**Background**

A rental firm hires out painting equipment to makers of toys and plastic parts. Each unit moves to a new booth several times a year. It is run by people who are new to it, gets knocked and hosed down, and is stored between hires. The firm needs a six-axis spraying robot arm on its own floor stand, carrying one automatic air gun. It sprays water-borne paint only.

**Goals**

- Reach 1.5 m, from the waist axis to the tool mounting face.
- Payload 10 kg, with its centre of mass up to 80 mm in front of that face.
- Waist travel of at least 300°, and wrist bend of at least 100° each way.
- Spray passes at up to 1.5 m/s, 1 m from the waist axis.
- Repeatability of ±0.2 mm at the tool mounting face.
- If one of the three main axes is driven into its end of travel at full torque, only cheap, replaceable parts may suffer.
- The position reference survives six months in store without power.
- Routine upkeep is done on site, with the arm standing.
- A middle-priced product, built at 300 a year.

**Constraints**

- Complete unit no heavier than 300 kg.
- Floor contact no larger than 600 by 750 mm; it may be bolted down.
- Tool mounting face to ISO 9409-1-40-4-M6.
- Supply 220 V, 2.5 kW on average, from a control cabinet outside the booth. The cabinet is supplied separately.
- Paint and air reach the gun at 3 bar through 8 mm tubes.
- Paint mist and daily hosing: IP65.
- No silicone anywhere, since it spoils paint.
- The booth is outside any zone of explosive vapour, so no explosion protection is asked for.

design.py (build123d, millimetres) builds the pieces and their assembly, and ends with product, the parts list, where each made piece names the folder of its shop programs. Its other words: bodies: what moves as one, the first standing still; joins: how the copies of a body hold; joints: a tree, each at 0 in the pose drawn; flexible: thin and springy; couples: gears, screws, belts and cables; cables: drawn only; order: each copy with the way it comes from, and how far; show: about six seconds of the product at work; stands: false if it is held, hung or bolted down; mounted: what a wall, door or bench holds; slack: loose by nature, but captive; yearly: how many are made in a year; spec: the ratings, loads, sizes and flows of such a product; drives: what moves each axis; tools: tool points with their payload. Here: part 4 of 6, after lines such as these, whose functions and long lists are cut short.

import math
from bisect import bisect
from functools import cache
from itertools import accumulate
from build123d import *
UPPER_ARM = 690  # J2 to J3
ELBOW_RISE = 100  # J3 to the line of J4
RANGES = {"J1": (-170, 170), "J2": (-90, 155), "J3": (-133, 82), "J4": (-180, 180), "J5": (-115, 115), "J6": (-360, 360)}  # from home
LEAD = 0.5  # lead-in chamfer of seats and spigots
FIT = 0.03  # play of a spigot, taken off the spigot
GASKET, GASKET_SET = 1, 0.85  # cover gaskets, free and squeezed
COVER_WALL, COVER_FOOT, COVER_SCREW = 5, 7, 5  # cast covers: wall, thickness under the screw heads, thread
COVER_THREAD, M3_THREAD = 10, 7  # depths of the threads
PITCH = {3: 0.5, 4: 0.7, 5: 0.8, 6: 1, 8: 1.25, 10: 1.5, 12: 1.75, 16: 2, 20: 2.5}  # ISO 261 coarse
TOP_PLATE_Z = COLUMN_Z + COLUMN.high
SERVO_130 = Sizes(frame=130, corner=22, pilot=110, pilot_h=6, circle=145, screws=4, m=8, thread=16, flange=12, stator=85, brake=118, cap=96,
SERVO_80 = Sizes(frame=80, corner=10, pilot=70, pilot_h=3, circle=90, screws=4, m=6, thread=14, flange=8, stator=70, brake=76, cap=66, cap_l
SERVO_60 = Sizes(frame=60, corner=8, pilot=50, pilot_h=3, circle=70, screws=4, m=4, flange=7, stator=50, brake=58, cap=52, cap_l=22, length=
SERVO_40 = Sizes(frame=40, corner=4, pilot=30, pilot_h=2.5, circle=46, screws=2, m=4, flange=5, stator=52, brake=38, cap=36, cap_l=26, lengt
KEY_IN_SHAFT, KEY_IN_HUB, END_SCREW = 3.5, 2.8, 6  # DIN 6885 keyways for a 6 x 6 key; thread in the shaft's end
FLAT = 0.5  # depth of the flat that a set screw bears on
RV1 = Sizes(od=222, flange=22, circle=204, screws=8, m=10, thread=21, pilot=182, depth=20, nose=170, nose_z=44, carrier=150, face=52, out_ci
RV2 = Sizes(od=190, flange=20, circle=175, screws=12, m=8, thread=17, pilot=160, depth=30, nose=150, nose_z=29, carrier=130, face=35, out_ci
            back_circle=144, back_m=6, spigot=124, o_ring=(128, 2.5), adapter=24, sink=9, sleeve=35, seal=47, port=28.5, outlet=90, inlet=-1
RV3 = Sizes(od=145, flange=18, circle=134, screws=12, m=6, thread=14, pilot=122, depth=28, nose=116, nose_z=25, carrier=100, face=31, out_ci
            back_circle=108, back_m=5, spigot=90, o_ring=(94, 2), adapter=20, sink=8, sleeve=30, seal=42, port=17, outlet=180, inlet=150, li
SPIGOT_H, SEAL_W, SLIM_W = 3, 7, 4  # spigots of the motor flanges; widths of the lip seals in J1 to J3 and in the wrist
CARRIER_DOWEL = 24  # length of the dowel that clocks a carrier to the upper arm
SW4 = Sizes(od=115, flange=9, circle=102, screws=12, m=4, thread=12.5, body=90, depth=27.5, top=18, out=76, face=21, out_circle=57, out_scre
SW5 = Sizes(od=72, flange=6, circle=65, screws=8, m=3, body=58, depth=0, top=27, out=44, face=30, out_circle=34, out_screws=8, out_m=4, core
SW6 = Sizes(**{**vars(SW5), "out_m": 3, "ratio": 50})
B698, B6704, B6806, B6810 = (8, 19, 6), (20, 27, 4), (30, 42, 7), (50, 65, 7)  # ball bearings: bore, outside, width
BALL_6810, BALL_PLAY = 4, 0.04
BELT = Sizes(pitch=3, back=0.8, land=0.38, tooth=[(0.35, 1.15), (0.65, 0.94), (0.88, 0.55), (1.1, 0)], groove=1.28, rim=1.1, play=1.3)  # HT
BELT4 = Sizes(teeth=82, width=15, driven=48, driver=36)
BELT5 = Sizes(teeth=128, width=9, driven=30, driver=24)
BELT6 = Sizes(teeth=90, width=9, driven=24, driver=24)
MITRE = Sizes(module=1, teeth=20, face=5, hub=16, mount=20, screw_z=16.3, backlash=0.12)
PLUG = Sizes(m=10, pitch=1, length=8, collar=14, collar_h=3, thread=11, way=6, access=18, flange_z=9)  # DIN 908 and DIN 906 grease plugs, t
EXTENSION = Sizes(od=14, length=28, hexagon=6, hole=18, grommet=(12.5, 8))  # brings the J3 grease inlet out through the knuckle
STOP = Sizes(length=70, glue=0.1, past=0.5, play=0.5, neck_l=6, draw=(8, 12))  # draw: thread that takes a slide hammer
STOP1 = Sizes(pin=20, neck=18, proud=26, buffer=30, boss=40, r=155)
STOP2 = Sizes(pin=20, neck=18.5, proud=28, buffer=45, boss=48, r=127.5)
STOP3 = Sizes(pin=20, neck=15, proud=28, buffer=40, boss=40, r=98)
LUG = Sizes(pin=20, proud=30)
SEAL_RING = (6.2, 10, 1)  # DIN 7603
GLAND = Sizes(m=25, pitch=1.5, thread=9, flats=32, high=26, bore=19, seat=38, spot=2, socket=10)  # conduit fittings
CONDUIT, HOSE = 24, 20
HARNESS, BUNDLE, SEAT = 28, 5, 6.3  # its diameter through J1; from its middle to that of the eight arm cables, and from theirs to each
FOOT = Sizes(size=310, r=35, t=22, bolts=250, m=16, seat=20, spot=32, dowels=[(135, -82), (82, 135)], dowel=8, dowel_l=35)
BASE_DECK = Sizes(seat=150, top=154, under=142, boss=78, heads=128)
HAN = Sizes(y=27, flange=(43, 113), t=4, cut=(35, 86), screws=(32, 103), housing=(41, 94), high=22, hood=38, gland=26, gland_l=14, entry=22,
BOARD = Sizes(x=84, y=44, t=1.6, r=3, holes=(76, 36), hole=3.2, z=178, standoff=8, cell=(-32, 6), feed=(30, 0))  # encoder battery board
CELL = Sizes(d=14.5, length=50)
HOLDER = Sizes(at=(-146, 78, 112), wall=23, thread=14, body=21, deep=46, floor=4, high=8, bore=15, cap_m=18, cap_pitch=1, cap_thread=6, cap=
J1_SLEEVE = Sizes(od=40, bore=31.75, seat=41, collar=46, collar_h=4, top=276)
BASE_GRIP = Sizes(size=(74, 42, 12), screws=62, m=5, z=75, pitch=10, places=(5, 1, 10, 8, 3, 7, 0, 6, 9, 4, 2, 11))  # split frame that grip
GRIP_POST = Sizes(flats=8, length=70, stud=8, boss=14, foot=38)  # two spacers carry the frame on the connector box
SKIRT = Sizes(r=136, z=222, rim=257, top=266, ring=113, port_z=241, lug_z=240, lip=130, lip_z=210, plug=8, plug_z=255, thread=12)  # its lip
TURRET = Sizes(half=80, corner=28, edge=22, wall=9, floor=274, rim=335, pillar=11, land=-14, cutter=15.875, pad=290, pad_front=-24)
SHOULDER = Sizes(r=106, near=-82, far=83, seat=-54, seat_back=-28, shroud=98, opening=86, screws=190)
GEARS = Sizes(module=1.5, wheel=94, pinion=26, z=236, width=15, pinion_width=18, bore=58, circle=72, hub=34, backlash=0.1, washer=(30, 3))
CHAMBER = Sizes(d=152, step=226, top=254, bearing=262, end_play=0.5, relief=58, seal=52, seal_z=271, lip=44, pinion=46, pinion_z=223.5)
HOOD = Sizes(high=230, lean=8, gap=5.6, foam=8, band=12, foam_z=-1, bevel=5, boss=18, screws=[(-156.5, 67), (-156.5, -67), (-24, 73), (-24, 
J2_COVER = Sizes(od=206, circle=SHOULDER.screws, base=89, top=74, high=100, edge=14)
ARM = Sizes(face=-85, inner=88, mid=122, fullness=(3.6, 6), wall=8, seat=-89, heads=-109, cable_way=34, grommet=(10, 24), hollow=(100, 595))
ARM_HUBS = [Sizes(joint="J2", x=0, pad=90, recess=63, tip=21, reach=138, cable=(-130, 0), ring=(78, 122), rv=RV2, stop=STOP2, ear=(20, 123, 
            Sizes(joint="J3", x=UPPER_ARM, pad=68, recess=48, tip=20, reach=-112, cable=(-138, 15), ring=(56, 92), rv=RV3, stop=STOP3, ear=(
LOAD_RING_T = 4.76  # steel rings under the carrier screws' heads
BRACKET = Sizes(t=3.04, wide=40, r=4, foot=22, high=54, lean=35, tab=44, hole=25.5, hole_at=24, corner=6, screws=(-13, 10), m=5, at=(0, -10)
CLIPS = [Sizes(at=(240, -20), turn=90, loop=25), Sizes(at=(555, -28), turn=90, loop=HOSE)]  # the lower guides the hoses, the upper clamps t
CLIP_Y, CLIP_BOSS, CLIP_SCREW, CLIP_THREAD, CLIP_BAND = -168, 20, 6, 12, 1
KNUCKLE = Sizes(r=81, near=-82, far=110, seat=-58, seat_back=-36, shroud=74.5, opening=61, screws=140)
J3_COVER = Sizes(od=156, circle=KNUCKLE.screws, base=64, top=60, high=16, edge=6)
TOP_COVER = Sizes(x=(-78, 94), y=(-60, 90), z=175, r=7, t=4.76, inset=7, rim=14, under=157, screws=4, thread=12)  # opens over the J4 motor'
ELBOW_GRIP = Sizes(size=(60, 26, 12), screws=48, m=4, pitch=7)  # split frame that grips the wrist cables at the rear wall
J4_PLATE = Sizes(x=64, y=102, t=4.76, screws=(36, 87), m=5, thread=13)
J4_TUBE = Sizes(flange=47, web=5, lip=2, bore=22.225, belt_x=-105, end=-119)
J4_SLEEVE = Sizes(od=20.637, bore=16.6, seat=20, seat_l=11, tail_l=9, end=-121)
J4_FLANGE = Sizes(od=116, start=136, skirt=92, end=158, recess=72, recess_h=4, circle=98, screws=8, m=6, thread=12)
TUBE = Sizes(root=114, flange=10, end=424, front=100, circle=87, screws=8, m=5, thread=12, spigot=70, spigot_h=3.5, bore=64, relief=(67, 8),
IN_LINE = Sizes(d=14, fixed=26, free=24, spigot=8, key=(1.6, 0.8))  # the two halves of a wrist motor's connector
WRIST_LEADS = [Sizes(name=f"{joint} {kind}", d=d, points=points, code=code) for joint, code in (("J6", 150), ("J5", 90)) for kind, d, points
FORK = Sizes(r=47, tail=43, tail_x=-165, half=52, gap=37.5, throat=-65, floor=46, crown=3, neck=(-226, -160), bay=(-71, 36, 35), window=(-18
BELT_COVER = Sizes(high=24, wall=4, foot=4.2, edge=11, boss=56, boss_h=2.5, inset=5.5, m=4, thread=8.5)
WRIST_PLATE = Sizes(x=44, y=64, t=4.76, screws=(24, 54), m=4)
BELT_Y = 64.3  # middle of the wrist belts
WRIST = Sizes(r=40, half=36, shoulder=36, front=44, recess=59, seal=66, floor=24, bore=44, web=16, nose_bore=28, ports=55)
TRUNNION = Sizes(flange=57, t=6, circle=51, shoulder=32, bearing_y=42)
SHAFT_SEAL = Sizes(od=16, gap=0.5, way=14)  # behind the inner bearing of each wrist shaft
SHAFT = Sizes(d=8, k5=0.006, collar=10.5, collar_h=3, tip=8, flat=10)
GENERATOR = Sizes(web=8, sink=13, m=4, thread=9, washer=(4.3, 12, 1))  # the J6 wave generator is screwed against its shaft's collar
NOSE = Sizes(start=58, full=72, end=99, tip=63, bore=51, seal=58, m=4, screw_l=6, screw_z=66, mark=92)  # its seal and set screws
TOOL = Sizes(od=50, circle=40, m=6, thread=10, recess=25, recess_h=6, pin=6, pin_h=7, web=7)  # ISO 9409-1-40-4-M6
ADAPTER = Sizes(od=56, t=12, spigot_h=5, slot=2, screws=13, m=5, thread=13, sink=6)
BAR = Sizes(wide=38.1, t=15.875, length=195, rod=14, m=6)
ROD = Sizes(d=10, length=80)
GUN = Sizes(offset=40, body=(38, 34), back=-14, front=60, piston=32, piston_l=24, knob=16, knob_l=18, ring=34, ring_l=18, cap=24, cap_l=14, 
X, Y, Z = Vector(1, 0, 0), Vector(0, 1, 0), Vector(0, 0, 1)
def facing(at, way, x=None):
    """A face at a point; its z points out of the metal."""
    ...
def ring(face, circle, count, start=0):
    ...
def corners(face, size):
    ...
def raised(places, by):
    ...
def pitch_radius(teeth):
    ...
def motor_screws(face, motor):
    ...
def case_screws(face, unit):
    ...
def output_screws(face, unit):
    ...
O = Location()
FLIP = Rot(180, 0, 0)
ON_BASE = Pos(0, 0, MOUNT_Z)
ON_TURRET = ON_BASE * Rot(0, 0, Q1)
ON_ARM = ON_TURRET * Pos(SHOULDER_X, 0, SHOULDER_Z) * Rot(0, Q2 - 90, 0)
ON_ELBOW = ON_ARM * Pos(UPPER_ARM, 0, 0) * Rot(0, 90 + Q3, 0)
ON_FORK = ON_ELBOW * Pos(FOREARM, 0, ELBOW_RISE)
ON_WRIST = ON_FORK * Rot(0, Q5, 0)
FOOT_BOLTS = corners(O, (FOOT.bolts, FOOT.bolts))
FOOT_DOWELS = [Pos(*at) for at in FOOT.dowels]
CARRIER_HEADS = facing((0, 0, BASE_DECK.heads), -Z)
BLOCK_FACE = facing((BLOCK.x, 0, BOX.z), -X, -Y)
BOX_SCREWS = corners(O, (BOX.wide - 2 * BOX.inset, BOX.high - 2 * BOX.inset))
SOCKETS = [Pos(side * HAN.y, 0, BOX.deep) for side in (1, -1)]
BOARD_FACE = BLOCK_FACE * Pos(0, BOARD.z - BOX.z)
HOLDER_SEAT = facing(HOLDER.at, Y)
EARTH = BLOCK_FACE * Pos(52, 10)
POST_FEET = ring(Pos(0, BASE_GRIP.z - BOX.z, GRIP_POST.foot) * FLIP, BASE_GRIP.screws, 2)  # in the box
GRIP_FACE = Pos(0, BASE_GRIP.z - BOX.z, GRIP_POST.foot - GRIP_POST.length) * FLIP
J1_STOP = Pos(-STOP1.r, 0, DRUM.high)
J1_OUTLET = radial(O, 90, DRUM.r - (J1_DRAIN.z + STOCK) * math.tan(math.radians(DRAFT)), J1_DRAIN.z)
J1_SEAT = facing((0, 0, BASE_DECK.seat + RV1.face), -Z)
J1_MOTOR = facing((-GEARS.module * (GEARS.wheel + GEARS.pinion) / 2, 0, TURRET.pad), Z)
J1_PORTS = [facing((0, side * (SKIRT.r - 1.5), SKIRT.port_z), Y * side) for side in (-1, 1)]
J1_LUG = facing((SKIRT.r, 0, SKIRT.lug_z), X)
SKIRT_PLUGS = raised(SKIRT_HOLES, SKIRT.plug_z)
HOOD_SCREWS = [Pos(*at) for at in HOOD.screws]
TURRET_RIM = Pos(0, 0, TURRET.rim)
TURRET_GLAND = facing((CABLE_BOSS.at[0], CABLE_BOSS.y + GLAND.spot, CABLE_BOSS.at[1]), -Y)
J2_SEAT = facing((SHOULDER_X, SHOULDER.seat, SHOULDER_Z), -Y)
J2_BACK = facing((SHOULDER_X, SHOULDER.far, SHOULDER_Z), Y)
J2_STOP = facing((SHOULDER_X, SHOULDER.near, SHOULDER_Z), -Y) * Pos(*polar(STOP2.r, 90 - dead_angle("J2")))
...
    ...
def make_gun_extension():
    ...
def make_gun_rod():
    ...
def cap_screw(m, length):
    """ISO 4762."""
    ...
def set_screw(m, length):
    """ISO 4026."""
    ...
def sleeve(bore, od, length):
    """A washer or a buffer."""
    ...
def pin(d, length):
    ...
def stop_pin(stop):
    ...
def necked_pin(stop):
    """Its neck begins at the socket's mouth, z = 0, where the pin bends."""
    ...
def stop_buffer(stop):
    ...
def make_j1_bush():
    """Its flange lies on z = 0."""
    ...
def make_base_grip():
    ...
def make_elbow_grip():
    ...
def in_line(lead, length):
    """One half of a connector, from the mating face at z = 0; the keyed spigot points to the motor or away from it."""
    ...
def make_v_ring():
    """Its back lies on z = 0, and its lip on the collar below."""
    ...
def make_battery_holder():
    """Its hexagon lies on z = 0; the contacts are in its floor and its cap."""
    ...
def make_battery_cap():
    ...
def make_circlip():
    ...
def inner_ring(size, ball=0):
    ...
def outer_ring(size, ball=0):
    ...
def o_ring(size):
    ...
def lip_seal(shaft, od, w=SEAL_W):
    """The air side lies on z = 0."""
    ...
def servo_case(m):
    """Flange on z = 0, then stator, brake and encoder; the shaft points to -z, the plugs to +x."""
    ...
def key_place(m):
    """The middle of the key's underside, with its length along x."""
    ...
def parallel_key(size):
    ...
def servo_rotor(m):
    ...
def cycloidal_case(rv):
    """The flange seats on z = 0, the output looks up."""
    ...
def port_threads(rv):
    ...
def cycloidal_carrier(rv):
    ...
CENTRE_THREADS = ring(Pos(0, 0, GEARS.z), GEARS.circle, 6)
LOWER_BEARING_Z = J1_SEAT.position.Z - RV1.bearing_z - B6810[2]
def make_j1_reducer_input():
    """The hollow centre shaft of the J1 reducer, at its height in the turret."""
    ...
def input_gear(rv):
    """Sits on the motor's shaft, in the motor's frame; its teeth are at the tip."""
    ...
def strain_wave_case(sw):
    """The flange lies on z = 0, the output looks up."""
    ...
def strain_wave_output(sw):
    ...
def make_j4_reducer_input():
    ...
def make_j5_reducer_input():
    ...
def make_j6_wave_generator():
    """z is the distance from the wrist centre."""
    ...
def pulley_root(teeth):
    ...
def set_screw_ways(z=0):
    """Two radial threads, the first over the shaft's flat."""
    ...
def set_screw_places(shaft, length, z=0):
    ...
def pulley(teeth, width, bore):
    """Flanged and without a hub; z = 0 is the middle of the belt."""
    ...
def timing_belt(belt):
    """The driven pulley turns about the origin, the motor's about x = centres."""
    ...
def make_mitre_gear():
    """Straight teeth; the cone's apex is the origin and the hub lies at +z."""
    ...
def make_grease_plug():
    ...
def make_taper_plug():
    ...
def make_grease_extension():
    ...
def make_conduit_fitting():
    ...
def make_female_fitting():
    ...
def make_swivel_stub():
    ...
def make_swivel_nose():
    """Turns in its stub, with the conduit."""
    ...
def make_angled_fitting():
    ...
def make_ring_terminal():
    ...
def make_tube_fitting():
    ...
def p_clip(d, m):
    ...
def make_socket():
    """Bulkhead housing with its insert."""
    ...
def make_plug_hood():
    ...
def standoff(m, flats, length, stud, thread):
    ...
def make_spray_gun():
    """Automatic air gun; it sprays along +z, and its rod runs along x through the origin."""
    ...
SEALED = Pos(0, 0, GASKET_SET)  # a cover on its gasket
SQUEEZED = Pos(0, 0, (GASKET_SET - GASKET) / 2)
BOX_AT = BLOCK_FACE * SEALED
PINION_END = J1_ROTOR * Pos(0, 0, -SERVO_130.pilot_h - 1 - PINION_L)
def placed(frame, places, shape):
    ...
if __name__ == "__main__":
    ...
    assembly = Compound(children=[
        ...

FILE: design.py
        Pos(0, 0, TOP_PLATE_Z) * make_top_plate(),  # Top plate-1
        # base and connector box
        ON_BASE * make_base(),  # Base-1
        *placed(ON_BASE, raised(FOOT_DOWELS, FOOT.t - FOOT.dowel_l), pin(FOOT.dowel, FOOT.dowel_l)),  # Foot dowel
        *placed(ON_BASE, raised(FOOT_BOLTS, FOOT.seat), sleeve(17, 30, 3)),  # Foot washer
        *placed(ON_BASE, raised(FOOT_BOLTS, FOOT.seat + 3), cap_screw(16, 40)),  # Foot bolt
        ON_BASE * BLOCK_FACE * SQUEEZED * make_box_gasket(),  # Box gasket-1
        ON_BASE * BOX_AT * make_connector_box(),  # Connector box-1
        *placed(ON_BASE * BOX_AT, raised(BOX_SCREWS, COVER_FOOT), cap_screw(5, 16)),  # Box screw
        ON_BASE * BOX_AT * SOCKETS[0] * make_socket(),  # Power socket-1
        ON_BASE * BOX_AT * SOCKETS[0] * Pos(0, 0, HAN.high) * make_plug_hood(),  # Power plug-1
        ON_BASE * BOX_AT * SOCKETS[1] * make_socket(),  # Signal socket-1
        ON_BASE * BOX_AT * SOCKETS[1] * Pos(0, 0, HAN.high) * make_plug_hood(),  # Signal plug-1
        *placed(ON_BASE * BOX_AT, [at for socket in SOCKETS for at in corners(socket * Pos(0, 0, HAN.t), HAN.screws)], cap_screw(4, 10)),  # Socket screw
        *placed(ON_BASE, corners(BOARD_FACE, BOARD.holes), standoff(3, 5.5, BOARD.standoff, 6, 6)),  # Board standoff
        ON_BASE * BOARD_FACE * Pos(0, 0, BOARD.standoff) * make_battery_board(),  # Battery board-1
        *placed(ON_BASE, raised(corners(BOARD_FACE, BOARD.holes), BOARD.standoff + BOARD.t), cap_screw(3, 6)),  # Board screw
        ON_BASE * HOLDER_SEAT * make_battery_holder(),  # Battery holder-1
        ON_BASE * HOLDER_SEAT * Pos(0, 0, HOLDER.floor - HOLDER.deep) * pin(CELL.d, CELL.length),  # Encoder battery-1
        ON_BASE * HOLDER_SEAT * Pos(0, 0, HOLDER.high) * make_battery_cap(),  # Battery cap-1
        ON_BASE * EARTH * make_ring_terminal(),  # Earth terminal-1
        ON_BASE * EARTH * Pos(0, 0, 1) * cap_screw(5, 8),  # Earth screw-1
        *placed(ON_BASE * BOX_AT, POST_FEET, standoff(BASE_GRIP.m, GRIP_POST.flats, GRIP_POST.length, GRIP_POST.stud, COVER_THREAD)),  # Grip spacer, thread lock
        ON_BASE * BOX_AT * GRIP_FACE * make_base_grip(),  # Base cable grip-1
        *placed(ON_BASE * BOX_AT, ring(GRIP_FACE * Pos(0, 0, BASE_GRIP.size[2]), BASE_GRIP.screws, 2), cap_screw(5, 20)),  # Base grip screw
        ON_BASE * J1_STOP * necked_pin(STOP1),  # J1 stop pin-1
        ON_BASE * J1_STOP * stop_buffer(STOP1),  # J1 stop buffer-1
        ON_BASE * J1_OUTLET * make_taper_plug(),  # J1 drain plug-1
        # J1
        ON_BASE * J1_SEAT * cycloidal_carrier(RV1),  # J1 reducer carrier-1
        ON_TURRET * J1_SEAT * cycloidal_case(RV1),  # J1 reducer case-1
        ON_TURRET * make_j1_reducer_input(),  # J1 reducer input-1
        ON_BASE * J1_SEAT * Pos(0, 0, RV1.face - 0.4 * RV1.face_ring[1]) * o_ring(RV1.face_ring),  # J1 carrier O-ring-1
        ON_TURRET * J1_SEAT * Pos(0, 0, 0.4 * RV1.seat_ring[1]) * o_ring(RV1.seat_ring),  # J1 case O-ring-1
        *placed(ON_BASE, output_screws(CARRIER_HEADS, RV1), cap_screw(10, 40)),  # J1 carrier screw
        *placed(ON_TURRET, raised(case_screws(J1_SEAT, RV1), RV1.flange), cap_screw(10, 40)),  # J1 case screw
        ON_BASE * Pos(0, 0, BASE_DECK.heads) * make_j1_sleeve(),  # J1 cable sleeve-1
        *placed(ON_BASE, [Pos(0, 0, J1_SLEEVE.top), Pos(0, 0, BASE_DECK.heads - J1_SLEEVE.collar_h) * FLIP], make_j1_bush()),  # J1 sleeve bush
        ON_BASE * Pos(0, 0, LOWER_BEARING_Z) * outer_ring(B6810, BALL_6810),  # J1 lower bearing outer ring-1
        ON_BASE * Pos(0, 0, LOWER_BEARING_Z) * inner_ring(B6810, BALL_6810),  # J1 lower bearing inner ring-1
        ON_BASE * Pos(0, 0, CHAMBER.bearing - B6810[2]) * outer_ring(B6810, BALL_6810),  # J1 upper bearing outer ring-1
        ON_BASE * Pos(0, 0, CHAMBER.bearing - B6810[2]) * inner_ring(B6810, BALL_6810),  # J1 upper bearing inner ring-1
        ON_TURRET * Pos(0, 0, CHAMBER.seal_z) * FLIP * lip_seal(J1_SLEEVE.od, CHAMBER.seal),  # J1 lip seal-1
        ON_TURRET * Pos(0, 0, GEARS.z) * make_centre_gear(),  # Centre gear-1
        *placed(ON_TURRET, raised(CENTRE_THREADS, GEARS.width - 5.5), cap_screw(5, 16)),  # Centre gear screw, thread lock
        ON_TURRET * make_turret(),  # Turret-1
        ON_TURRET * Pos(0, 0, SKIRT.z) * make_v_ring(),  # J1 V-ring-1
        *placed(ON_TURRET, SKIRT_PLUGS, set_screw(8, 10)),  # Skirt plug, thread lock
        ON_TURRET * J1_MOTOR * servo_case(SERVO_130),  # J1 motor-1
        ON_TURRET * J1_ROTOR * servo_rotor(SERVO_130),  # J1 motor rotor-1
        *placed(ON_TURRET, raised(motor_screws(J1_MOTOR, SERVO_130), SERVO_130.flange), cap_screw(8, 25)),  # J1 motor screw
        ON_TURRET * J1_ROTOR * key_place(SERVO_130) * parallel_key(SERVO_130.key),  # J1 key-1
        ON_TURRET * PINION_END * make_pinion(),  # Pinion-1
        ON_TURRET * PINION_END * FLIP * sleeve(6.6, *GEARS.washer),  # Pinion washer-1
        ON_TURRET * PINION_END * FLIP * Pos(0, 0, GEARS.washer[1]) * cap_screw(6, 16),  # Pinion screw, thread lock-1
        *placed(ON_TURRET, J1_PORTS, make_grease_plug()),  # J1 grease plug
        ON_TURRET * J1_LUG * stop_pin(LUG),  # J1 stop lug-1
        ON_TURRET * HARNESS_CLIP * p_clip(HARNESS, CLIP_SCREW),  # Harness clip-1
        ON_TURRET * HARNESS_CLIP * Pos(0, 0, 2 * CLIP_BAND) * cap_screw(6, 12),  # Harness clip screw-1
        ON_TURRET * TURRET_RIM * SQUEEZED * make_hood_gasket(),  # Hood gasket-1
        ON_TURRET * facing((TURRET.pillar - HOOD.gap, 0, TURRET.rim + GASKET), X) * make_hood_seal(),  # Hood seal-1
        ON_TURRET * TURRET_RIM * SEALED * make_hood(),  # Hood-1
        *placed(ON_TURRET * TURRET_RIM * SEALED, raised(HOOD_SCREWS, COVER_FOOT), cap_screw(5, 16)),  # Hood screw
        ON_TURRET * TURRET_GLAND * make_conduit_fitting(),  # Turret conduit fitting-1
        # J2
        ON_TURRET * J2_SEAT * cycloidal_case(RV2),  # J2 reducer case-1
        ON_ARM * facing((0, SHOULDER.seat, 0), -Y) * cycloidal_carrier(RV2),  # J2 reducer carrier-1
        ON_TURRET * J2_MOTOR * input_gear(RV2),  # J2 reducer input gear-1
        *placed(ON_TURRET, raised(case_screws(J2_SEAT, RV2), RV2.flange), cap_screw(8, 35)),  # J2 case screw
        ON_ARM * carrier_dowel(facing((0, SHOULDER.seat, 0), -Y) * Pos(0, 0, RV2.face - CARRIER_DOWEL / 2), RV2) * pin(RV2.dowel, CARRIER_DOWEL),  # J2 carrier dowel-1
        ON_ARM * hub_face(ARM_HUBS[0], ARM.heads) * make_j2_load_ring(),  # J2 load ring-1
        *placed(ON_ARM, output_screws(hub_face(ARM_HUBS[0], ARM.heads - LOAD_RING_T), RV2), cap_screw(10, 40)),  # J2 carrier screw
        ON_ARM * facing((0, SHOULDER.seat, 0), -Y) * port_threads(RV2)[0] * make_grease_plug(),  # J2 grease plug-1
        ON_TURRET * J2_FLANGE * grease_inlet(RV2)[0] * make_taper_plug(),  # J2 inlet plug-1
        ON_TURRET * J2_FLANGE * Pos(0, 0, -0.4 * RV2.o_ring[1]) * o_ring(RV2.o_ring),  # J2 O-ring-1
        ON_TURRET * J2_FLANGE * make_j2_motor_flange(),  # J2 motor flange-1
        ON_TURRET * J2_FLANGE * Pos(0, 0, SEAL_W + 0.5 - SPIGOT_H) * FLIP * lip_seal(RV2.sleeve, RV2.seal),  # J2 lip seal-1
        *placed(ON_TURRET, ring(J2_FLANGE * Pos(0, 0, RV2.adapter - RV2.sink), RV2.back_circle, 6), cap_screw(6, 25)),  # J2 flange screw
        ON_TURRET * J2_MOTOR * servo_case(SERVO_130),  # J2 motor-1
        ON_TURRET * J2_MOTOR * servo_rotor(SERVO_130),  # J2 motor rotor-1
        *placed(ON_TURRET, raised(motor_screws(J2_MOTOR, SERVO_130), SERVO_130.flange), cap_screw(8, 25)),  # J2 motor screw
        ON_TURRET * J2_MOTOR * key_place(SERVO_130) * parallel_key(SERVO_130.key),  # J2 key-1
        ON_TURRET * J2_MOTOR * FLIP * Pos(0, 0, SERVO_130.shaft_l + 8) * sleeve(*SEAL_RING),  # J2 sealing ring-1
        ON_TURRET * J2_MOTOR * FLIP * Pos(0, 0, SERVO_130.shaft_l + 8 + SEAL_RING[2]) * cap_screw(6, 20),  # J2 input screw, thread lock-1
        ON_TURRET * J2_BACK * SQUEEZED * make_j2_gasket(),  # J2 gasket-1
        ON_TURRET * J2_BACK * SEALED * make_j2_cover(),  # J2 cover-1
        *placed(ON_TURRET, ring(J2_BACK * SEALED * Pos(0, 0, COVER_FOOT), J2_COVER.circle, 6), cap_screw(5, 16)),  # J2 cover screw
        ON_TURRET * J2_STOP * necked_pin(STOP2),  # J2 stop pin-1
        ON_TURRET * J2_STOP * stop_buffer(STOP2),  # J2 stop buffer-1
        # upper arm
        ON_ARM * make_upper_arm(),  # Upper arm-1
        ON_ARM * CLIP_SEATS[0] * p_clip(CLIPS[0].loop, CLIP_SCREW),  # Guide clip-1
        ON_ARM * CLIP_SEATS[1] * p_clip(CLIPS[1].loop, CLIP_SCREW),  # Hose clip-1
        *placed(ON_ARM, raised(CLIP_SEATS, 2 * CLIP_BAND), cap_screw(6, 12)),  # Clip screw
        ON_ARM * BRACKET_FOOT * make_conduit_bracket(),  # Conduit bracket-1
        *placed(ON_ARM * BRACKET_FOOT, raised(BRACKET_SCREWS, BRACKET.t), cap_screw(5, 12)),  # Bracket screw, thread lock
        ON_ARM * ARM_FITTING * make_female_fitting(),  # Arm conduit fitting-1
        ON_ARM * SWIVEL_SEAT * make_swivel_stub(),  # Swivel stub-1
        ON_ARM * SWIVEL_SEAT * make_swivel_nose(),  # Swivel nose-1
        *placed(ON_ARM, raised(GROMMETS, ARM.grommet[0]), sleeve(CONDUIT + 1, ARM.cable_way + 1, ARM.grommet[1])),  # Arm grommet
        ON_ARM * ARM_EARTH * make_ring_terminal(),  # Arm earth terminal-1
        ON_ARM * ARM_EARTH * Pos(0, 0, 1) * cap_screw(5, 8),  # Arm earth screw-1
        ON_ARM * HOSE_EARTH * make_ring_terminal(),  # Hose earth terminal-1
        ON_ARM * HOSE_EARTH * Pos(0, 0, 1) * cap_screw(5, 8),  # Hose earth screw-1
        # J3 and elbow
        ON_ELBOW * make_elbow_housing(),  # Elbow housing-1
        ON_ELBOW * J3_SEAT * cycloidal_case(RV3),  # J3 reducer case-1
        ON_ARM * facing((UPPER_ARM, KNUCKLE.seat, 0), -Y) * cycloidal_carrier(RV3),  # J3 reducer carrier-1
        ON_ELBOW * J3_MOTOR * input_gear(RV3),  # J3 reducer input gear-1
        *placed(ON_ELBOW, raised(case_screws(J3_SEAT, RV3), RV3.flange), cap_screw(6, 30)),  # J3 case screw
        ON_ARM * carrier_dowel(facing((UPPER_ARM, KNUCKLE.seat, 0), -Y) * Pos(0, 0, RV3.face - CARRIER_DOWEL / 2), RV3) * pin(RV3.dowel, CARRIER_DOWEL),  # J3 carrier dowel-1
        ON_ARM * hub_face(ARM_HUBS[1], ARM.heads) * make_j3_load_ring(),  # J3 load ring-1
        *placed(ON_ARM, output_screws(hub_face(ARM_HUBS[1], ARM.heads - LOAD_RING_T), RV3), cap_screw(8, 40)),  # J3 carrier screw
        ON_ARM * facing((UPPER_ARM, KNUCKLE.seat, 0), -Y) * port_threads(RV3)[0] * make_grease_plug(),  # J3 grease plug-1
        ON_ELBOW * J3_INLET * make_grease_extension(),  # J3 inlet extension-1

        ON_ELBOW * J3_INLET * Pos(0, 0, EXTENSION.grommet[0]) * sleeve(EXTENSION.od - 0.5, EXTENSION.hole + 1, EXTENSION.grommet[1]),  # J3 inlet grommet-1
        ON_ELBOW * J3_INLET * Pos(0, 0, EXTENSION.length) * make_taper_plug(),  # J3 inlet plug-1
        ON_ELBOW * J3_FLANGE * Pos(0, 0, -0.4 * RV3.o_ring[1]) * o_ring(RV3.o_ring),  # J3 O-ring-1
        ON_ELBOW * J3_FLANGE * make_j3_motor_flange(),  # J3 motor flange-1
        ON_ELBOW * J3_FLANGE * Pos(0, 0, SEAL_W + 0.5 - SPIGOT_H) * FLIP * lip_seal(RV3.sleeve, RV3.seal),  # J3 lip seal-1
        *placed(ON_ELBOW, ring(J3_FLANGE * Pos(0, 0, RV3.adapter - RV3.sink), RV3.back_circle, 6), cap_screw(5, 20)),  # J3 flange screw
        ON_ELBOW * J3_MOTOR * servo_case(SERVO_80),  # J3 motor-1
        ON_ELBOW * J3_MOTOR * servo_rotor(SERVO_80),  # J3 motor rotor-1
        *placed(ON_ELBOW, raised(motor_screws(J3_MOTOR, SERVO_80), SERVO_80.flange), cap_screw(6, 20)),  # J3 motor screw
        ON_ELBOW * J3_MOTOR * key_place(SERVO_80) * parallel_key(SERVO_80.key),  # J3 key-1
        ON_ELBOW * J3_MOTOR * FLIP * Pos(0, 0, SERVO_80.shaft_l + 8) * sleeve(*SEAL_RING),  # J3 sealing ring-1
        ON_ELBOW * J3_MOTOR * FLIP * Pos(0, 0, SERVO_80.shaft_l + 8 + SEAL_RING[2]) * cap_screw(6, 20),  # J3 input screw, thread lock-1
        ON_ELBOW * J3_BACK * SQUEEZED * make_j3_gasket(),  # J3 gasket-1
        ON_ELBOW * J3_BACK * SEALED * make_j3_cover(),  # J3 cover-1
        *placed(ON_ELBOW, ring(J3_BACK * SEALED * Pos(0, 0, COVER_FOOT), J3_COVER.circle, 6), cap_screw(5, 16)),  # J3 cover screw
        ON_ELBOW * J3_STOP * necked_pin(STOP3),  # J3 stop pin-1
        ON_ELBOW * J3_STOP * stop_buffer(STOP3),  # J3 stop buffer-1
        ON_ELBOW * ELBOW_GLAND * make_angled_fitting(),  # Elbow conduit fitting-1
        ON_ELBOW * ELBOW_EARTH * make_ring_terminal(),  # Elbow earth terminal-1
        ON_ELBOW * ELBOW_EARTH * Pos(0, 0, 1) * cap_screw(5, 8),  # Elbow earth screw-1
        ON_ELBOW * REAR_GRIP * make_elbow_grip(),  # Elbow cable grip-1
        *placed(ON_ELBOW, ring(REAR_GRIP * Pos(0, 0, ELBOW_GRIP.size[2]), ELBOW_GRIP.screws, 2), cap_screw(4, 20)),  # Elbow grip screw
        ON_ELBOW * TOP_FACE * SQUEEZED * make_top_gasket(),  # Top gasket-1
        ON_ELBOW * TOP_FACE * SEALED * make_top_cover(),  # Top cover-1
        *placed(ON_ELBOW * TOP_FACE * SEALED, raised(TOP_SCREWS, TOP_COVER.t), cap_screw(5, 16)),  # Top cover screw
        ON_ELBOW * REAR_FACE * SQUEEZED * make_rear_gasket(),  # Rear gasket-1
        ON_ELBOW * REAR_FACE * SEALED * make_rear_cover(),  # Rear cover-1
        *placed(ON_ELBOW * REAR_FACE * SEALED, raised(REAR_SCREWS, COVER_FOOT), cap_screw(5, 16)),  # Rear cover screw
        # J4
        ON_ELBOW * J4_SEAT * strain_wave_case(SW4),  # J4 reducer case-1
        ON_ELBOW * J4_SEAT * strain_wave_output(SW4),  # J4 reducer output-1
        ON_ELBOW * J4_DRIVE * FLIP * Pos(0, 0, -SW4.input_z) * make_j4_reducer_input(),  # J4 reducer input-1
        *placed(ON_ELBOW, raised(case_screws(J4_SEAT, SW4), SW4.flange), cap_screw(4, 20)),  # J4 case screw
        ON_ELBOW * J4_DRIVE * make_j4_drive_tube(),  # J4 drive tube-1
        *placed(ON_ELBOW, ring(J4_DRIVE * Pos(0, 0, J4_TUBE.web), SW4.in_circle, 6), cap_screw(3, 10)),  # J4 tube screw, thread lock
        ON_ELBOW * J4_BACK * Pos(0, 0, -B6806[2]) * outer_ring(B6806),  # J4 tube bearing outer ring-1
        ON_ELBOW * J4_BACK * Pos(0, 0, -B6806[2]) * inner_ring(B6806),  # J4 tube bearing inner ring-1
        ON_ELBOW * facing((J4_TUBE.end, 0, ELBOW_RISE), X) * outer_ring(B6704),  # J4 sleeve bearing outer ring-1
        ON_ELBOW * facing((J4_TUBE.end, 0, ELBOW_RISE), X) * inner_ring(B6704),  # J4 sleeve bearing inner ring-1
        ON_ELBOW * facing((J4_GUARD_X, 0, ELBOW_RISE), X) * make_j4_guard(),  # J4 guard tube-1
        ON_ELBOW * J4_CASE * servo_case(SERVO_60),  # J4 motor-1
        ON_ELBOW * J4_ROTOR * servo_rotor(SERVO_60),  # J4 motor rotor-1
        ON_ELBOW * J4_MOTOR * make_j4_motor_plate(),  # J4 motor plate-1
        *placed(ON_ELBOW, raised(motor_screws(J4_CASE, SERVO_60), SERVO_60.flange), cap_screw(4, 12)),  # J4 motor screw
        *placed(ON_ELBOW, raised(corners(J4_MOTOR, J4_PLATE.screws), J4_PLATE.t), cap_screw(5, 16)),  # J4 plate screw
        ON_ELBOW * J4_PULLEYS[0] * pulley(BELT4.driven, BELT4.width, B6806[0]),  # J4 driven pulley-1
        *placed(ON_ELBOW * J4_PULLEYS[0], set_screw_places(B6806[0], 5), set_screw(4, 5)),  # J4 driven pulley screw, thread lock
        ON_ELBOW * J4_PULLEYS[1] * pulley(BELT4.driver, BELT4.width, SERVO_60.shaft),  # J4 motor pulley-1
        *placed(ON_ELBOW * J4_PULLEYS[1], set_screw_places(SERVO_60.shaft, 5), set_screw(4, 5)),  # J4 motor pulley screw, thread lock
        ON_ELBOW * J4_BELT * timing_belt(BELT4),  # J4 belt-1
        # forearm
        ON_ELBOW * J4_OUTPUT * make_j4_flange(),  # J4 flange-1
        *placed(ON_ELBOW, output_screws(TUBE_ROOT * Pos(0, 0, -J4_FLANGE.recess_h), SW4), cap_screw(4, 16)),  # J4 output screw
        ON_ELBOW * facing((J4_SLEEVE.end, 0, ELBOW_RISE), X) * make_j4_sleeve(),  # J4 cable sleeve-1
        ON_ELBOW * TUBE_ROOT * Pos(0, 0, -J4_FLANGE.recess_h) * make_circlip(),  # Sleeve circlip-1
        ON_ELBOW * TUBE_ROOT * make_forearm_tube(),  # Forearm tube-1
        ON_ELBOW * TUBE_ROOT * ROOT_DOWEL * Pos(0, 0, -TUBE.dowel_l / 2) * pin(TUBE.dowel, TUBE.dowel_l),  # Forearm dowel-1
        ON_FORK * FORK_DOWEL * Pos(0, 0, -TUBE.dowel_l / 2) * pin(TUBE.dowel, TUBE.dowel_l),  # Fork dowel-1
        ON_FORK * BULKHEAD_FACE * make_bulkhead(),  # Socket bulkhead-1
        ON_FORK * BULKHEAD_FACE * WRIST_SOCKETS[0] * in_line(WRIST_LEADS[0], -IN_LINE.fixed),  # J6 encoder plug-1
        ON_FORK * BULKHEAD_FACE * WRIST_SOCKETS[0] * in_line(WRIST_LEADS[0], IN_LINE.free),  # J6 encoder socket-1
        ON_FORK * BULKHEAD_FACE * WRIST_SOCKETS[1] * in_line(WRIST_LEADS[1], -IN_LINE.fixed),  # J6 power socket-1
        ON_FORK * BULKHEAD_FACE * WRIST_SOCKETS[1] * in_line(WRIST_LEADS[1], IN_LINE.free),  # J6 power plug-1
        ON_FORK * BULKHEAD_FACE * WRIST_SOCKETS[2] * in_line(WRIST_LEADS[2], -IN_LINE.fixed),  # J5 encoder plug-1
        ON_FORK * BULKHEAD_FACE * WRIST_SOCKETS[2] * in_line(WRIST_LEADS[2], IN_LINE.free),  # J5 encoder socket-1
        ON_FORK * BULKHEAD_FACE * WRIST_SOCKETS[3] * in_line(WRIST_LEADS[3], -IN_LINE.fixed),  # J5 power socket-1
        ON_FORK * BULKHEAD_FACE * WRIST_SOCKETS[3] * in_line(WRIST_LEADS[3], IN_LINE.free),  # J5 power plug-1
        *placed(ON_ELBOW, ring(TUBE_ROOT * Pos(0, 0, TUBE.flange), J4_FLANGE.circle, J4_FLANGE.screws), cap_screw(6, 20)),  # Forearm screw
        ON_FORK * make_wrist_fork(),  # Wrist fork-1
        *placed(ON_FORK, ring(FORK_BACK * Pos(0, 0, TUBE.flange), TUBE.circle, TUBE.screws), cap_screw(5, 20)),  # Fork screw
        *placed(ON_FORK, [at * Pos(0, 0, WRIST_PLATE.t) * FLIP for at in WRIST_MOTORS], make_wrist_motor_plate()),  # Wrist motor plate
        *placed(ON_FORK, [at * SQUEEZED for at in CHEEKS], make_belt_gasket()),  # Belt gasket
        *placed(ON_FORK, [at * SEALED for at in CHEEKS], make_belt_cover()),  # Belt cover
        *placed(ON_FORK, [cheek * SEALED * at for cheek in CHEEKS for at in raised(BELT_COVER_SCREWS, BELT_COVER.foot)], cap_screw(4, 12)),  # Belt cover screw
        # J5
        ON_FORK * CHEEKS[0] * FLIP * Rot(0, 0, 180 / SW5.screws) * strain_wave_case(SW5),  # J5 reducer case-1
        ON_WRIST * facing((0, FORK.half, 0), -Y) * strain_wave_output(SW5),  # J5 reducer output-1
        ON_FORK * J5_PULLEYS[0] * Pos(0, 0, FORK.half - BELT_Y) * FLIP * make_j5_reducer_input(),  # J5 reducer input-1
        *placed(ON_FORK * CHEEKS[0], CHEEK_SCREWS, cap_screw(3, 12)),  # J5 case screw
        *placed(ON_WRIST, output_screws(J5_HEADS, SW5), cap_screw(4, 12)),  # J5 output screw
        ON_FORK * WRIST_MOTORS[0] * FLIP * servo_case(SERVO_40),  # J5 motor-1
        ON_FORK * J5_ROTOR * servo_rotor(SERVO_40),  # J5 motor rotor-1
        *placed(ON_FORK, raised(motor_screws(WRIST_MOTORS[0] * FLIP, SERVO_40), SERVO_40.flange), cap_screw(4, 10)),  # J5 motor screw
        *placed(ON_FORK, raised(corners(WRIST_MOTORS[0], WRIST_PLATE.screws), WRIST_PLATE.t), cap_screw(4, 12)),  # J5 plate screw
        ON_FORK * J5_PULLEYS[0] * pulley(BELT5.driven, BELT5.width, SHAFT.d),  # J5 driven pulley-1
        *placed(ON_FORK * J5_PULLEYS[0], set_screw_places(SHAFT.d, 5), set_screw(4, 5)),  # J5 driven pulley screw, thread lock
        ON_FORK * J5_PULLEYS[1] * pulley(BELT5.driver, BELT5.width, SERVO_40.shaft),  # J5 motor pulley-1
        *placed(ON_FORK * J5_PULLEYS[1], set_screw_places(SERVO_40.shaft, 5), set_screw(4, 5)),  # J5 motor pulley screw, thread lock
        ON_FORK * WRIST_BELTS[0] * timing_belt(BELT5),  # J5 belt-1
        ON_WRIST * make_wrist_housing(),  # Wrist housing-1
        *placed(ON_WRIST, WRIST_PORTS, make_taper_plug()),  # Wrist grease plug
        ON_WRIST * WRIST_SIDES[0] * FLIP * lip_seal(SW5.body, WRIST.seal, SLIM_W),  # J5 reducer seal-1
        ON_WRIST * TRUNNION_SEAT * make_trunnion(),  # Trunnion-1
        *placed(ON_WRIST * TRUNNION_SEAT, raised(TRUNNION_SCREWS, TRUNNION.t), cap_screw(3, 12)),  # Trunnion screw
        ON_FORK * CHEEK_SEATS[1] * make_bearing_cap(),  # Bearing cap-1
        *placed(ON_FORK * CHEEKS[1], CHEEK_SCREWS, cap_screw(3, 12)),  # Bearing cap screw
        ON_FORK * facing((0, -TRUNNION.bearing_y, 0), -Y) * outer_ring(B6806),  # J5 support bearing outer ring-1
        ON_FORK * facing((0, -TRUNNION.bearing_y, 0), -Y) * inner_ring(B6806),  # J5 support bearing inner ring-1
        ON_FORK * facing((0, -CAP_SEAL_Y, 0), -Y) * lip_seal(TRUNNION.shoulder, B6806[1], SLIM_W),  # Trunnion seal-1
        # J6
        ON_FORK * WRIST_MOTORS[1] * FLIP * servo_case(SERVO_40),  # J6 motor-1
        ON_FORK * J6_ROTOR * servo_rotor(SERVO_40),  # J6 motor rotor-1
        *placed(ON_FORK, raised(motor_screws(WRIST_MOTORS[1] * FLIP, SERVO_40), SERVO_40.flange), cap_screw(4, 10)),  # J6 motor screw
        *placed(ON_FORK, raised(corners(WRIST_MOTORS[1], WRIST_PLATE.screws), WRIST_PLATE.t), cap_screw(4, 12)),  # J6 plate screw
        ON_FORK * J6_PULLEYS[0] * pulley(BELT6.driven, BELT6.width, SHAFT.d),  # J6 driven pulley-1
        *placed(ON_FORK * J6_PULLEYS[0], set_screw_places(SHAFT.d, 5), set_screw(4, 5)),  # J6 driven pulley screw, thread lock
        ON_FORK * J6_PULLEYS[1] * pulley(BELT6.driver, BELT6.width, SERVO_40.shaft),  # J6 motor pulley-1
        *placed(ON_FORK * J6_PULLEYS[1], set_screw_places(SERVO_40.shaft, 5), set_screw(4, 5)),  # J6 motor pulley screw, thread lock
        ON_FORK * WRIST_BELTS[1] * timing_belt(BELT6),  # J6 belt-1
        ON_WRIST * CROSS_AXIS * make_cross_shaft(),  # Cross shaft-1
        ON_WRIST * CROSS_AXIS * Pos(0, 0, MITRE.mount + SEAL_DEPTH) * FLIP * lip_seal(SHAFT.d, SHAFT_SEAL.od),  # Cross shaft seal-1
        *placed(ON_WRIST, [CROSS_AXIS * Pos(0, 0, z) for z in (MITRE.mount, CROSS_SHAFT[0] - B698[2])], outer_ring(B698)),  # Cross shaft bearing outer ring
        *placed(ON_WRIST, [CROSS_AXIS * Pos(0, 0, z) for z in (MITRE.mount, CROSS_SHAFT[0] - B698[2])], inner_ring(B698)),  # Cross shaft bearing inner ring
        ON_WRIST * CROSS_AXIS * make_mitre_gear(),  # Cross shaft mitre gear-1
        *placed(ON_WRIST * CROSS_AXIS, set_screw_places(SHAFT.d, 4, MITRE.screw_z), set_screw(3, 4)),  # Cross shaft gear screw, thread lock
        ON_WRIST * J6_AXIS * make_j6_shaft(),  # J6 shaft-1
        ON_WRIST * J6_AXIS * Pos(0, 0, J6_SHAFT[0] - SEAL_DEPTH) * lip_seal(SHAFT.d, SHAFT_SEAL.od),  # J6 shaft seal-1
        *placed(ON_WRIST, [J6_AXIS * Pos(0, 0, z) for z in (MITRE.mount, J6_SHAFT[0] - B698[2])], outer_ring(B698)),  # J6 shaft bearing outer ring
        *placed(ON_WRIST, [J6_AXIS * Pos(0, 0, z) for z in (MITRE.mount, J6_SHAFT[0] - B698[2])], inner_ring(B698)),  # J6 shaft bearing inner ring
        ON_WRIST * J6_AXIS * make_mitre_gear(),  # J6 shaft mitre gear-1
        *placed(ON_WRIST * J6_AXIS, set_screw_places(SHAFT.d, 4, MITRE.screw_z), set_screw(3, 4)),  # J6 shaft gear screw, thread lock
        ON_WRIST * WRIST_FRONT * make_j6_carrier(),  # J6 bearing carrier-1
        ON_WRIST * J6_SEAT * strain_wave_case(SW6),  # J6 reducer case-1
        ON_WRIST * J6_SEAT * strain_wave_output(SW6),  # J6 reducer output-1
        ON_WRIST * J6_AXIS * make_j6_wave_generator(),  # J6 wave generator-1
        ON_WRIST * J6_AXIS * Pos(0, 0, GENERATOR_SEAT + GENERATOR.web) * sleeve(*GENERATOR.washer),  # Generator washer-1
        ON_WRIST * J6_AXIS * Pos(0, 0, GENERATOR_SEAT + GENERATOR.web + GENERATOR.washer[2]) * cap_screw(4, 8),  # Generator screw, thread lock-1
        *placed(ON_WRIST, raised(case_screws(J6_SEAT, SW6), SW6.flange), cap_screw(3, 16)),  # J6 case screw
        ON_WRIST * facing((0, 0, 0), X) * make_wrist_nose(),  # Wrist nose-1
        ON_WRIST * facing((NOSE.end, 0, 0), -X) * lip_seal(TOOL.od, NOSE.seal, SLIM_W),  # Flange seal-1
        *placed(ON_WRIST * facing((0, 0, 0), X), raised(NOSE_SCREWS, NOSE.screw_l - NOSE_WALL), set_screw(4, 6)),  # Nose screw, thread lock
        ON_WRIST * TOOL_FACE * make_tool_flange(),  # Tool flange-1
        *placed(ON_WRIST, output_screws(TOOL_FACE * Pos(0, 0, TOOL.web - TOOL_L), SW6), cap_screw(3, 12)),  # Tool flange screw
        # gun
        ON_WRIST * TOOL_FACE * TOOL_PIN * Pos(0, 0, -TOOL.pin_h) * pin(TOOL.pin, 14),  # Tool dowel-1
        ON_WRIST * TOOL_FACE * make_gun_adapter(),  # Gun adapter-1
        *placed(ON_WRIST * TOOL_FACE, raised(TOOL_SCREWS, ADAPTER.t), cap_screw(6, 20)),  # Adapter screw
        ON_WRIST * BAR_FOOT * make_gun_extension(),  # Gun extension-1
        *placed(ON_WRIST * TOOL_FACE, [at * FLIP for at in raised(BAR_SCREWS, ADAPTER.sink - ADAPTER.spigot_h)], cap_screw(5, 20)),  # Extension screw
        ON_WRIST * BAR_FOOT * ROD_HOLE * FLIP * make_gun_rod(),  # Gun rod-1
        *placed(ON_WRIST, [BAR_FOOT * Pos(0, 0, BAR.length - BAR.rod + ROD.d / 2 - 2 * FLAT + 10), GUN_AT * GUN_CLAMP * Pos(0, 0, 10 + (ROD.d - GUN.body[1]) / 2 - FIT)], set_screw(6, 10)),  # Rod screw
        ON_WRIST * GUN_AT * make_spray_gun(),  # Spray gun-1
        *placed(ON_WRIST * GUN_AT, [*AIR_PORTS, PAINT_PORT], make_tube_fitting()),  # Gun fitting
        ON_WRIST * GUN_AT * GUN_EARTH * make_ring_terminal(),  # Gun earth terminal-1
        ON_WRIST * GUN_AT * GUN_EARTH * Pos(0, 0, 1) * cap_screw(5, 8),  # Gun earth screw-1
    ])


# ================================================================ product
IRON, DUCTILE, A356, AL6061, AL5052, S235, C45, GEAR_STEEL, RUBBER = "cast iron", "ductile iron", "aluminium A356", "aluminium 6061-T6", "aluminium 5052-H32", "mild steel S235", "steel C45", "case-hardening steel 16MnCr5", "rubber NBR"
ORANGE, BLACK, DARK, PALE = "#dd4a1e paint", "#141416 paint", "black rubber", "#dcd6d2 plastic"
ALU, STEEL, BLACKENED, STAINLESS, ZINC = "aluminium", "bright steel", "blackened steel", "stainless steel", "zinc steel"
COUNT = {
    "Levelling stud": 4, "Levelling nut": 12, "Side rail": 2, "Stud sleeve": 4, "End rail": 2, "Cross rail": 2, "Foot dowel": 2, "Foot washer": 4, "Foot bolt": 4, "Box screw": 4,
    "Socket screw": 8, "Board standoff": 4, "Board screw": 4, "J1 carrier screw": 12, "J1 case screw": 8, "Centre gear screw, thread lock": 6, "J1 motor screw": 4,
    "J1 grease plug": 2, "Hood screw": 4, "J2 case screw": 12, "J2 carrier screw": 12, "J2 flange screw": 6, "J2 motor screw": 4,
    "J2 cover screw": 6, "Clip screw": 2, "J3 case screw": 12, "J3 carrier screw": 10, "J3 flange screw": 6, "J3 motor screw": 4,
    "J3 cover screw": 6, "Rear cover screw": 6, "J4 case screw": 12, "J4 tube screw, thread lock": 6, "J4 motor screw": 4, "J4 plate screw": 4,
    "J4 driven pulley screw, thread lock": 2, "J4 motor pulley screw, thread lock": 2, "J4 output screw": 12, "Forearm screw": 8, "Fork screw": 8, "Wrist motor plate": 2,
    "Belt gasket": 2, "Belt cover": 2, "Belt cover screw": 14, "J5 case screw": 8, "J5 output screw": 8, "J5 motor screw": 2, "J5 plate screw": 4,
    "J5 driven pulley screw, thread lock": 2, "J5 motor pulley screw, thread lock": 2, "Trunnion screw": 6, "Bearing cap screw": 8, "J6 motor screw": 2,
    "J6 plate screw": 4, "J6 driven pulley screw, thread lock": 2, "J6 motor pulley screw, thread lock": 2, "Cross shaft bearing outer ring": 2,
    "Cross shaft bearing inner ring": 2, "Cross shaft gear screw, thread lock": 2, "J6 shaft bearing outer ring": 2, "J6 shaft bearing inner ring": 2,
    "J6 shaft gear screw, thread lock": 2, "J6 case screw": 8, "Nose screw, thread lock": 3, "Tool flange screw": 8, "Adapter screw": 4, "Extension screw": 2,
    "Rod screw": 2, "Gun fitting": 3, "Base grip screw": 2, "J1 sleeve bush": 2, "Bracket screw, thread lock": 2, "Arm grommet": 2, "Elbow grip screw": 2, "Top cover screw": len(TOP_SCREWS),
    "Grip spacer, thread lock": 2, "Skirt plug, thread lock": 2, "Wrist grease plug": 2,
}


def each(*names):
    return [f"{name}-{k + 1}" for name in names for k in range(COUNT.get(name, 1))]


def point(frame, at=(0, 0, 0)):
    return [round(v, 4) for v in (frame * Pos(*at)).position]


def heading(frame, way=Z):
    return [round(v, 6) for v in (frame * Pos(*Vector(way).normalized())).position - frame.position]


def threads(places, m, depth, pitch=None, male=False):
    return [{"male": male, "d": m, "pitch": pitch or PITCH[m], "from": point(at), "to": point(at, (0, 0, -depth))} for at in places]


def made(folder, material, finish, tapped=None):
    return {"folder": folder, "material": material, "finish": finish, **({"threads": tapped} if tapped else {})}


def part(name, material, finish, grams, tapped=None):
    return {"bought": name, "material": material, "finish": finish, "grams": grams, **({"threads": tapped} if tapped else {})}


def screw(m, length, finish=BLACKENED):
    return {"bought": f"ISO4762 M{m}x{length}", "finish": finish}


MOTORS = {  # rating, then grams of case and rotor
    SERVO_130: ("130 frame, 1.5 kW, 7.2 N m, 2000 rpm (3000 at most), 220 V 8 A, brake 24 V 12 N m", 5400, 1900),
    SERVO_80: ("80 frame, 750 W, 2.4 N m, 3000 rpm (5000 at most), 220 V 4.2 A, brake 24 V 3.2 N m", 2300, 700),
    SERVO_60: ("60 frame, 200 W, 0.64 N m, 3000 rpm (6000 at most), 220 V 1.6 A, brake 24 V 1.3 N m", 1050, 250),
    SERVO_40: ("40 frame, 100 W, 0.32 N m, 3000 rpm (6000 at most), 220 V 1.1 A, brake 24 V 0.32 N m", 480, 110),
}


def motor(m, rotor=False):
    name = f"AC servo motor {MOTORS[m][0]}, shaft seal, 17-bit multi-turn absolute encoder"
    if rotor:
        return part(name, "steel", STEEL, MOTORS[m][2], m.key and threads([facing((0, 0, -m.shaft_l), -Z)], END_SCREW, 16))
    return part(name, "aluminium", "#202024 paint", MOTORS[m][1])


def carrier_threads(rv):
    return threads(output_screws(Pos(0, 0, rv.face), rv), rv.out_m, 2.1 * rv.out_m) + threads(port_threads(rv), PLUG.m, PLUG.thread, PLUG.pitch)


def output_threads(sw):
    return threads(output_screws(Pos(0, 0, sw.face), sw), sw.out_m, 7)


def bearing(number, which):
    size, grams = {698: (B698, 7), 6704: (B6704, 6), 6806: (B6806, 25), 6810: (B6810, 52)}[number]
    clearance = " C3" if size in (B698, B6806) else ""  # both their rings are pressed, which takes up the normal clearance
    return part(f"sealed ball bearing {number}-2RS{clearance}, {size[0]} x {size[1]} x {size[2]}", "bearing steel", "ground steel", grams * (0.6 if which == "outer" else 0.4))


def o_ring_of(size):
    return {"bought": f"ORING {size[0]}x{size[1]}", "material": "rubber FKM"}


def seal(shaft, od, w=SEAL_W):
    return part(f"rotary shaft seal {shaft} x {od} x {w}, type A, FKM", "rubber FKM", "brown rubber", round(0.003 * w * (od**2 - shaft**2) / 2 + 1))


def stop_pin_of(stop):
    return dict(bought=f"ISO2338 {stop.pin}x{STOP.length}", finish=BLACKENED)


def buffer_of(stop):
    grams = round(1.2e-3 * math.pi / 4 * (stop.buffer**2 - stop.pin**2) * stop.proud)
    return part(f"polyurethane buffer sleeve {stop.buffer} x {stop.pin} x {stop.proud}, 90 Shore A", "rubber", "#b8431c rubber", grams)


def key(m):
    return part("parallel key DIN6885 A {} x {} x {}, steel C45".format(*m.key), C45, STEEL, 8)


def conduit_fitting(kind, grams, tapped=None):
    return part(f"{kind} conduit fitting M25 x 1.5, polyamide, IP66", "PA6", PALE, grams, tapped)


def in_line_of(lead, half):
    rating = "7 poles 5 A 250 V" if "power" in lead.name else "screened, 6 poles 2 A 30 V"
    return part(f"in-line {half}, round, insert {lead.d}, {rating}, keys at 0 and {lead.code} degrees, with latch and cord grip", "PA6", "black plastic", 7)


def pulley_of(teeth, width, bore):
    tip = pitch_radius(teeth) - BELT.land
    grams = round(2.7e-3 * math.pi * (tip**2 - bore**2 / 4) * (width + 3.5))
    return part(f"timing pulley HTD 3M, {teeth} teeth, {width} mm belt, bore {bore}, no hub", "aluminium 6061", ALU, grams, threads(raised(set_screw_ways(), pulley_root(teeth)), 4, pulley_root(teeth) - bore / 2))

def belt_of(belt):
    return {**part(f"timing belt HTD 3M, 3 mm pitch, {belt.width} wide, endless, {belt.teeth * BELT.pitch} long, {belt.teeth} teeth", "rubber", DARK, round(belt.teeth * belt.width / 150)), "flexible": True}


REDUCER_1 = "cycloidal reducer, hollow two-stage unit 50C with angular-contact main bearings, 32.54 to 1, 490 N m, tilting moment 1764 N m"
REDUCER_2 = "cycloidal reducer, two-stage unit size 60 with angular-contact main bearings, 121 to 1, 600 N m, tilting moment 2000 N m"
REDUCER_3 = "cycloidal reducer, two-stage unit 20E with angular-contact main bearings, 81 to 1, 167 N m, tilting moment 882 N m"
REDUCER_4 = "strain wave reducer size 25, hollow shaft, crossed roller output bearing, 50 to 1, 39 N m"
REDUCER_5 = "strain wave reducer size 17, short unit with input shaft, crossed roller output bearing, 80 to 1, 22 N m"
REDUCER_6 = "strain wave reducer size 17, short unit, crossed roller output bearing, 50 to 1, 16 N m"
TERMINAL = part("ring terminal M5, 2.5 mm2", "copper", "tin", 1.6)
GLAND_THREAD = threads([O], GLAND.m, GLAND.thread, GLAND.pitch, male=True)
BATTERY_HOLDER = "panel battery holder for one AA cell, M25 x 1.5, with sealed screw cap, spring contacts, lead and plug, IP67"
FIXED_HALVES, FREE_HALVES = [[f"{lead.name} {'socket' if lead.points == way else 'plug'}" for lead in WRIST_LEADS] for way in (-1, 1)]
TAPER_PLUG = part("taper screw plug DIN906 M10x1, steel, hexagon socket 5", S235, ZINC, 3.9, threads([Pos(0, 0, -LEAD)], PLUG.m, PLUG.length, PLUG.pitch, male=True))
GREASE_PLUG = part("screw plug DIN908 M10x1 with moulded seal, steel, hexagon socket 5", S235, ZINC, 7.3, threads([O], PLUG.m, PLUG.length, PLUG.pitch, male=True))
MITRE_GEAR = part("mitre gear, straight bevel, module 1, 20 teeth, bore 8, hardened and lapped", "alloy steel", BLACKENED, 15, threads(raised(set_screw_ways(MITRE.screw_z), MITRE.hub / 2), 3, (MITRE.hub - SHAFT.d) / 2))

FRAMES = {"base": ON_BASE, "turret": ON_TURRET, "upper arm": ON_ARM, "elbow": ON_ELBOW, "forearm": ON_FORK, "wrist": ON_WRIST, "flange": ON_WRIST * GUN_AT}


def hinge(name, on, moves, frame, way=Z):
    return {"name": name, "type": "hinge", "on": on, "moves": moves, "at": point(frame), "axis": heading(frame, way)}


def axis(name, on, moves, frame, way, pose):
    return {**hinge(name, on, moves, frame, way), "range": [end - pose for end in RANGES[name]]}


def geared(follows, drive, ratio, first, second, **more):
    return {"follows": follows, "drive": drive, "ratio": ratio, "between": each(first, second), **more}


def belted(joint, drive):
    return {"follows": f"{joint} rotor", "drive": drive, "between": each(f"{joint} motor pulley", f"{joint} driven pulley"), "belt": f"{joint} belt-1"}


def drive(joint, rated, peak, speed, **more):
    return {"joint": joint, "by": each(f"{joint} motor", f"{joint} motor rotor"), "rated": rated, "peak": peak, "speed": speed, "brake": True, **more}


def joined(how, first, *others):
    return [[first + "-1", other, how] for other in each(*others)]


def put(names, frame=None, way=Z, travel=40):
    """A step of the assembly: pieces or a group, coming in from that way of that frame."""
    names = [names] if isinstance(names, str) else names
    copies = [copy for name in names for copy in ([name] if name[0] == "@" or name.rpartition("-")[2].isdigit() else each(name))]
    return {"put": copies, **({"from": heading(frame, way), "travel": travel} if frame is not None else {})}


def group(name, *steps):
    return {"group": name, "steps": list(steps)}


def rings(name, k=1):
    return [f"{name} outer ring-{k}", f"{name} inner ring-{k}"]


def set_screws(name, frame):
    return [put(f"{name}, thread lock-{k}", frame, way, 20) for k, way in ((1, X), (2, Y))]


def main_drive(j, frame, length, *on_flange):
    """J2 and J3: the reducer with its motor flange goes in from the arm's side, the motor with its input gear from the other."""
    back = frame * {"J2": J2_MOTOR, "J3": J3_MOTOR}[j]
    return [
        group(f"{j} flange", put(f"{j} motor flange"), put(f"{j} lip seal", back, -Z, 15), *on_flange),
        group(f"{j} reducer", put([f"{j} reducer carrier", f"{j} reducer case"]), put(f"{j} carrier dowel", back, -Z, 20), put(f"{j} O-ring", back, Z, 10), put(f"@{j} flange", back, Z, 10), put(f"{j} flange screw", back)),
        put(f"@{j} reducer", back, -Z, 100), put(f"{j} case screw", back, -Z, 50),
        group(f"{j} motor", put([f"{j} motor", f"{j} motor rotor"]), put(f"{j} key", back, X, 15), put(f"{j} reducer input gear", back, -Z, 60), put(f"{j} sealing ring", back, -Z, 15), put(f"{j} input screw, thread lock", back, -Z)),
        put(f"@{j} motor", back, Z, length), put(f"{j} motor screw", back, Z, 100),
        put(f"{j} stop buffer", back, -Z, 35),
    ]


def belt_drive(j, frame, plate, pulleys):
    """The driven pulley goes on first, then the motor on its plate with its own pulley, then the belt; the plate is drawn tight last."""
    out = frame * pulleys[0]
    return [
        group(f"{j} motor", put(plate), put([f"{j} motor", f"{j} motor rotor"], out, -Z), put(f"{j} motor screw", out, -Z, 60), put(f"{j} motor pulley", out, Z, 25), *set_screws(f"{j} motor pulley screw", frame * pulleys[1])),
        put(f"{j} driven pulley", out, Z, 30), *set_screws(f"{j} driven pulley screw", out),
        put(f"@{j} motor", out, Z, 135),
        {**put(f"{j} belt"), "in_place": "threaded"},  # it is endless, and is slipped over the pulleys while the plate is loose
        put(f"{j} plate screw", out, Z, 25),
    ]
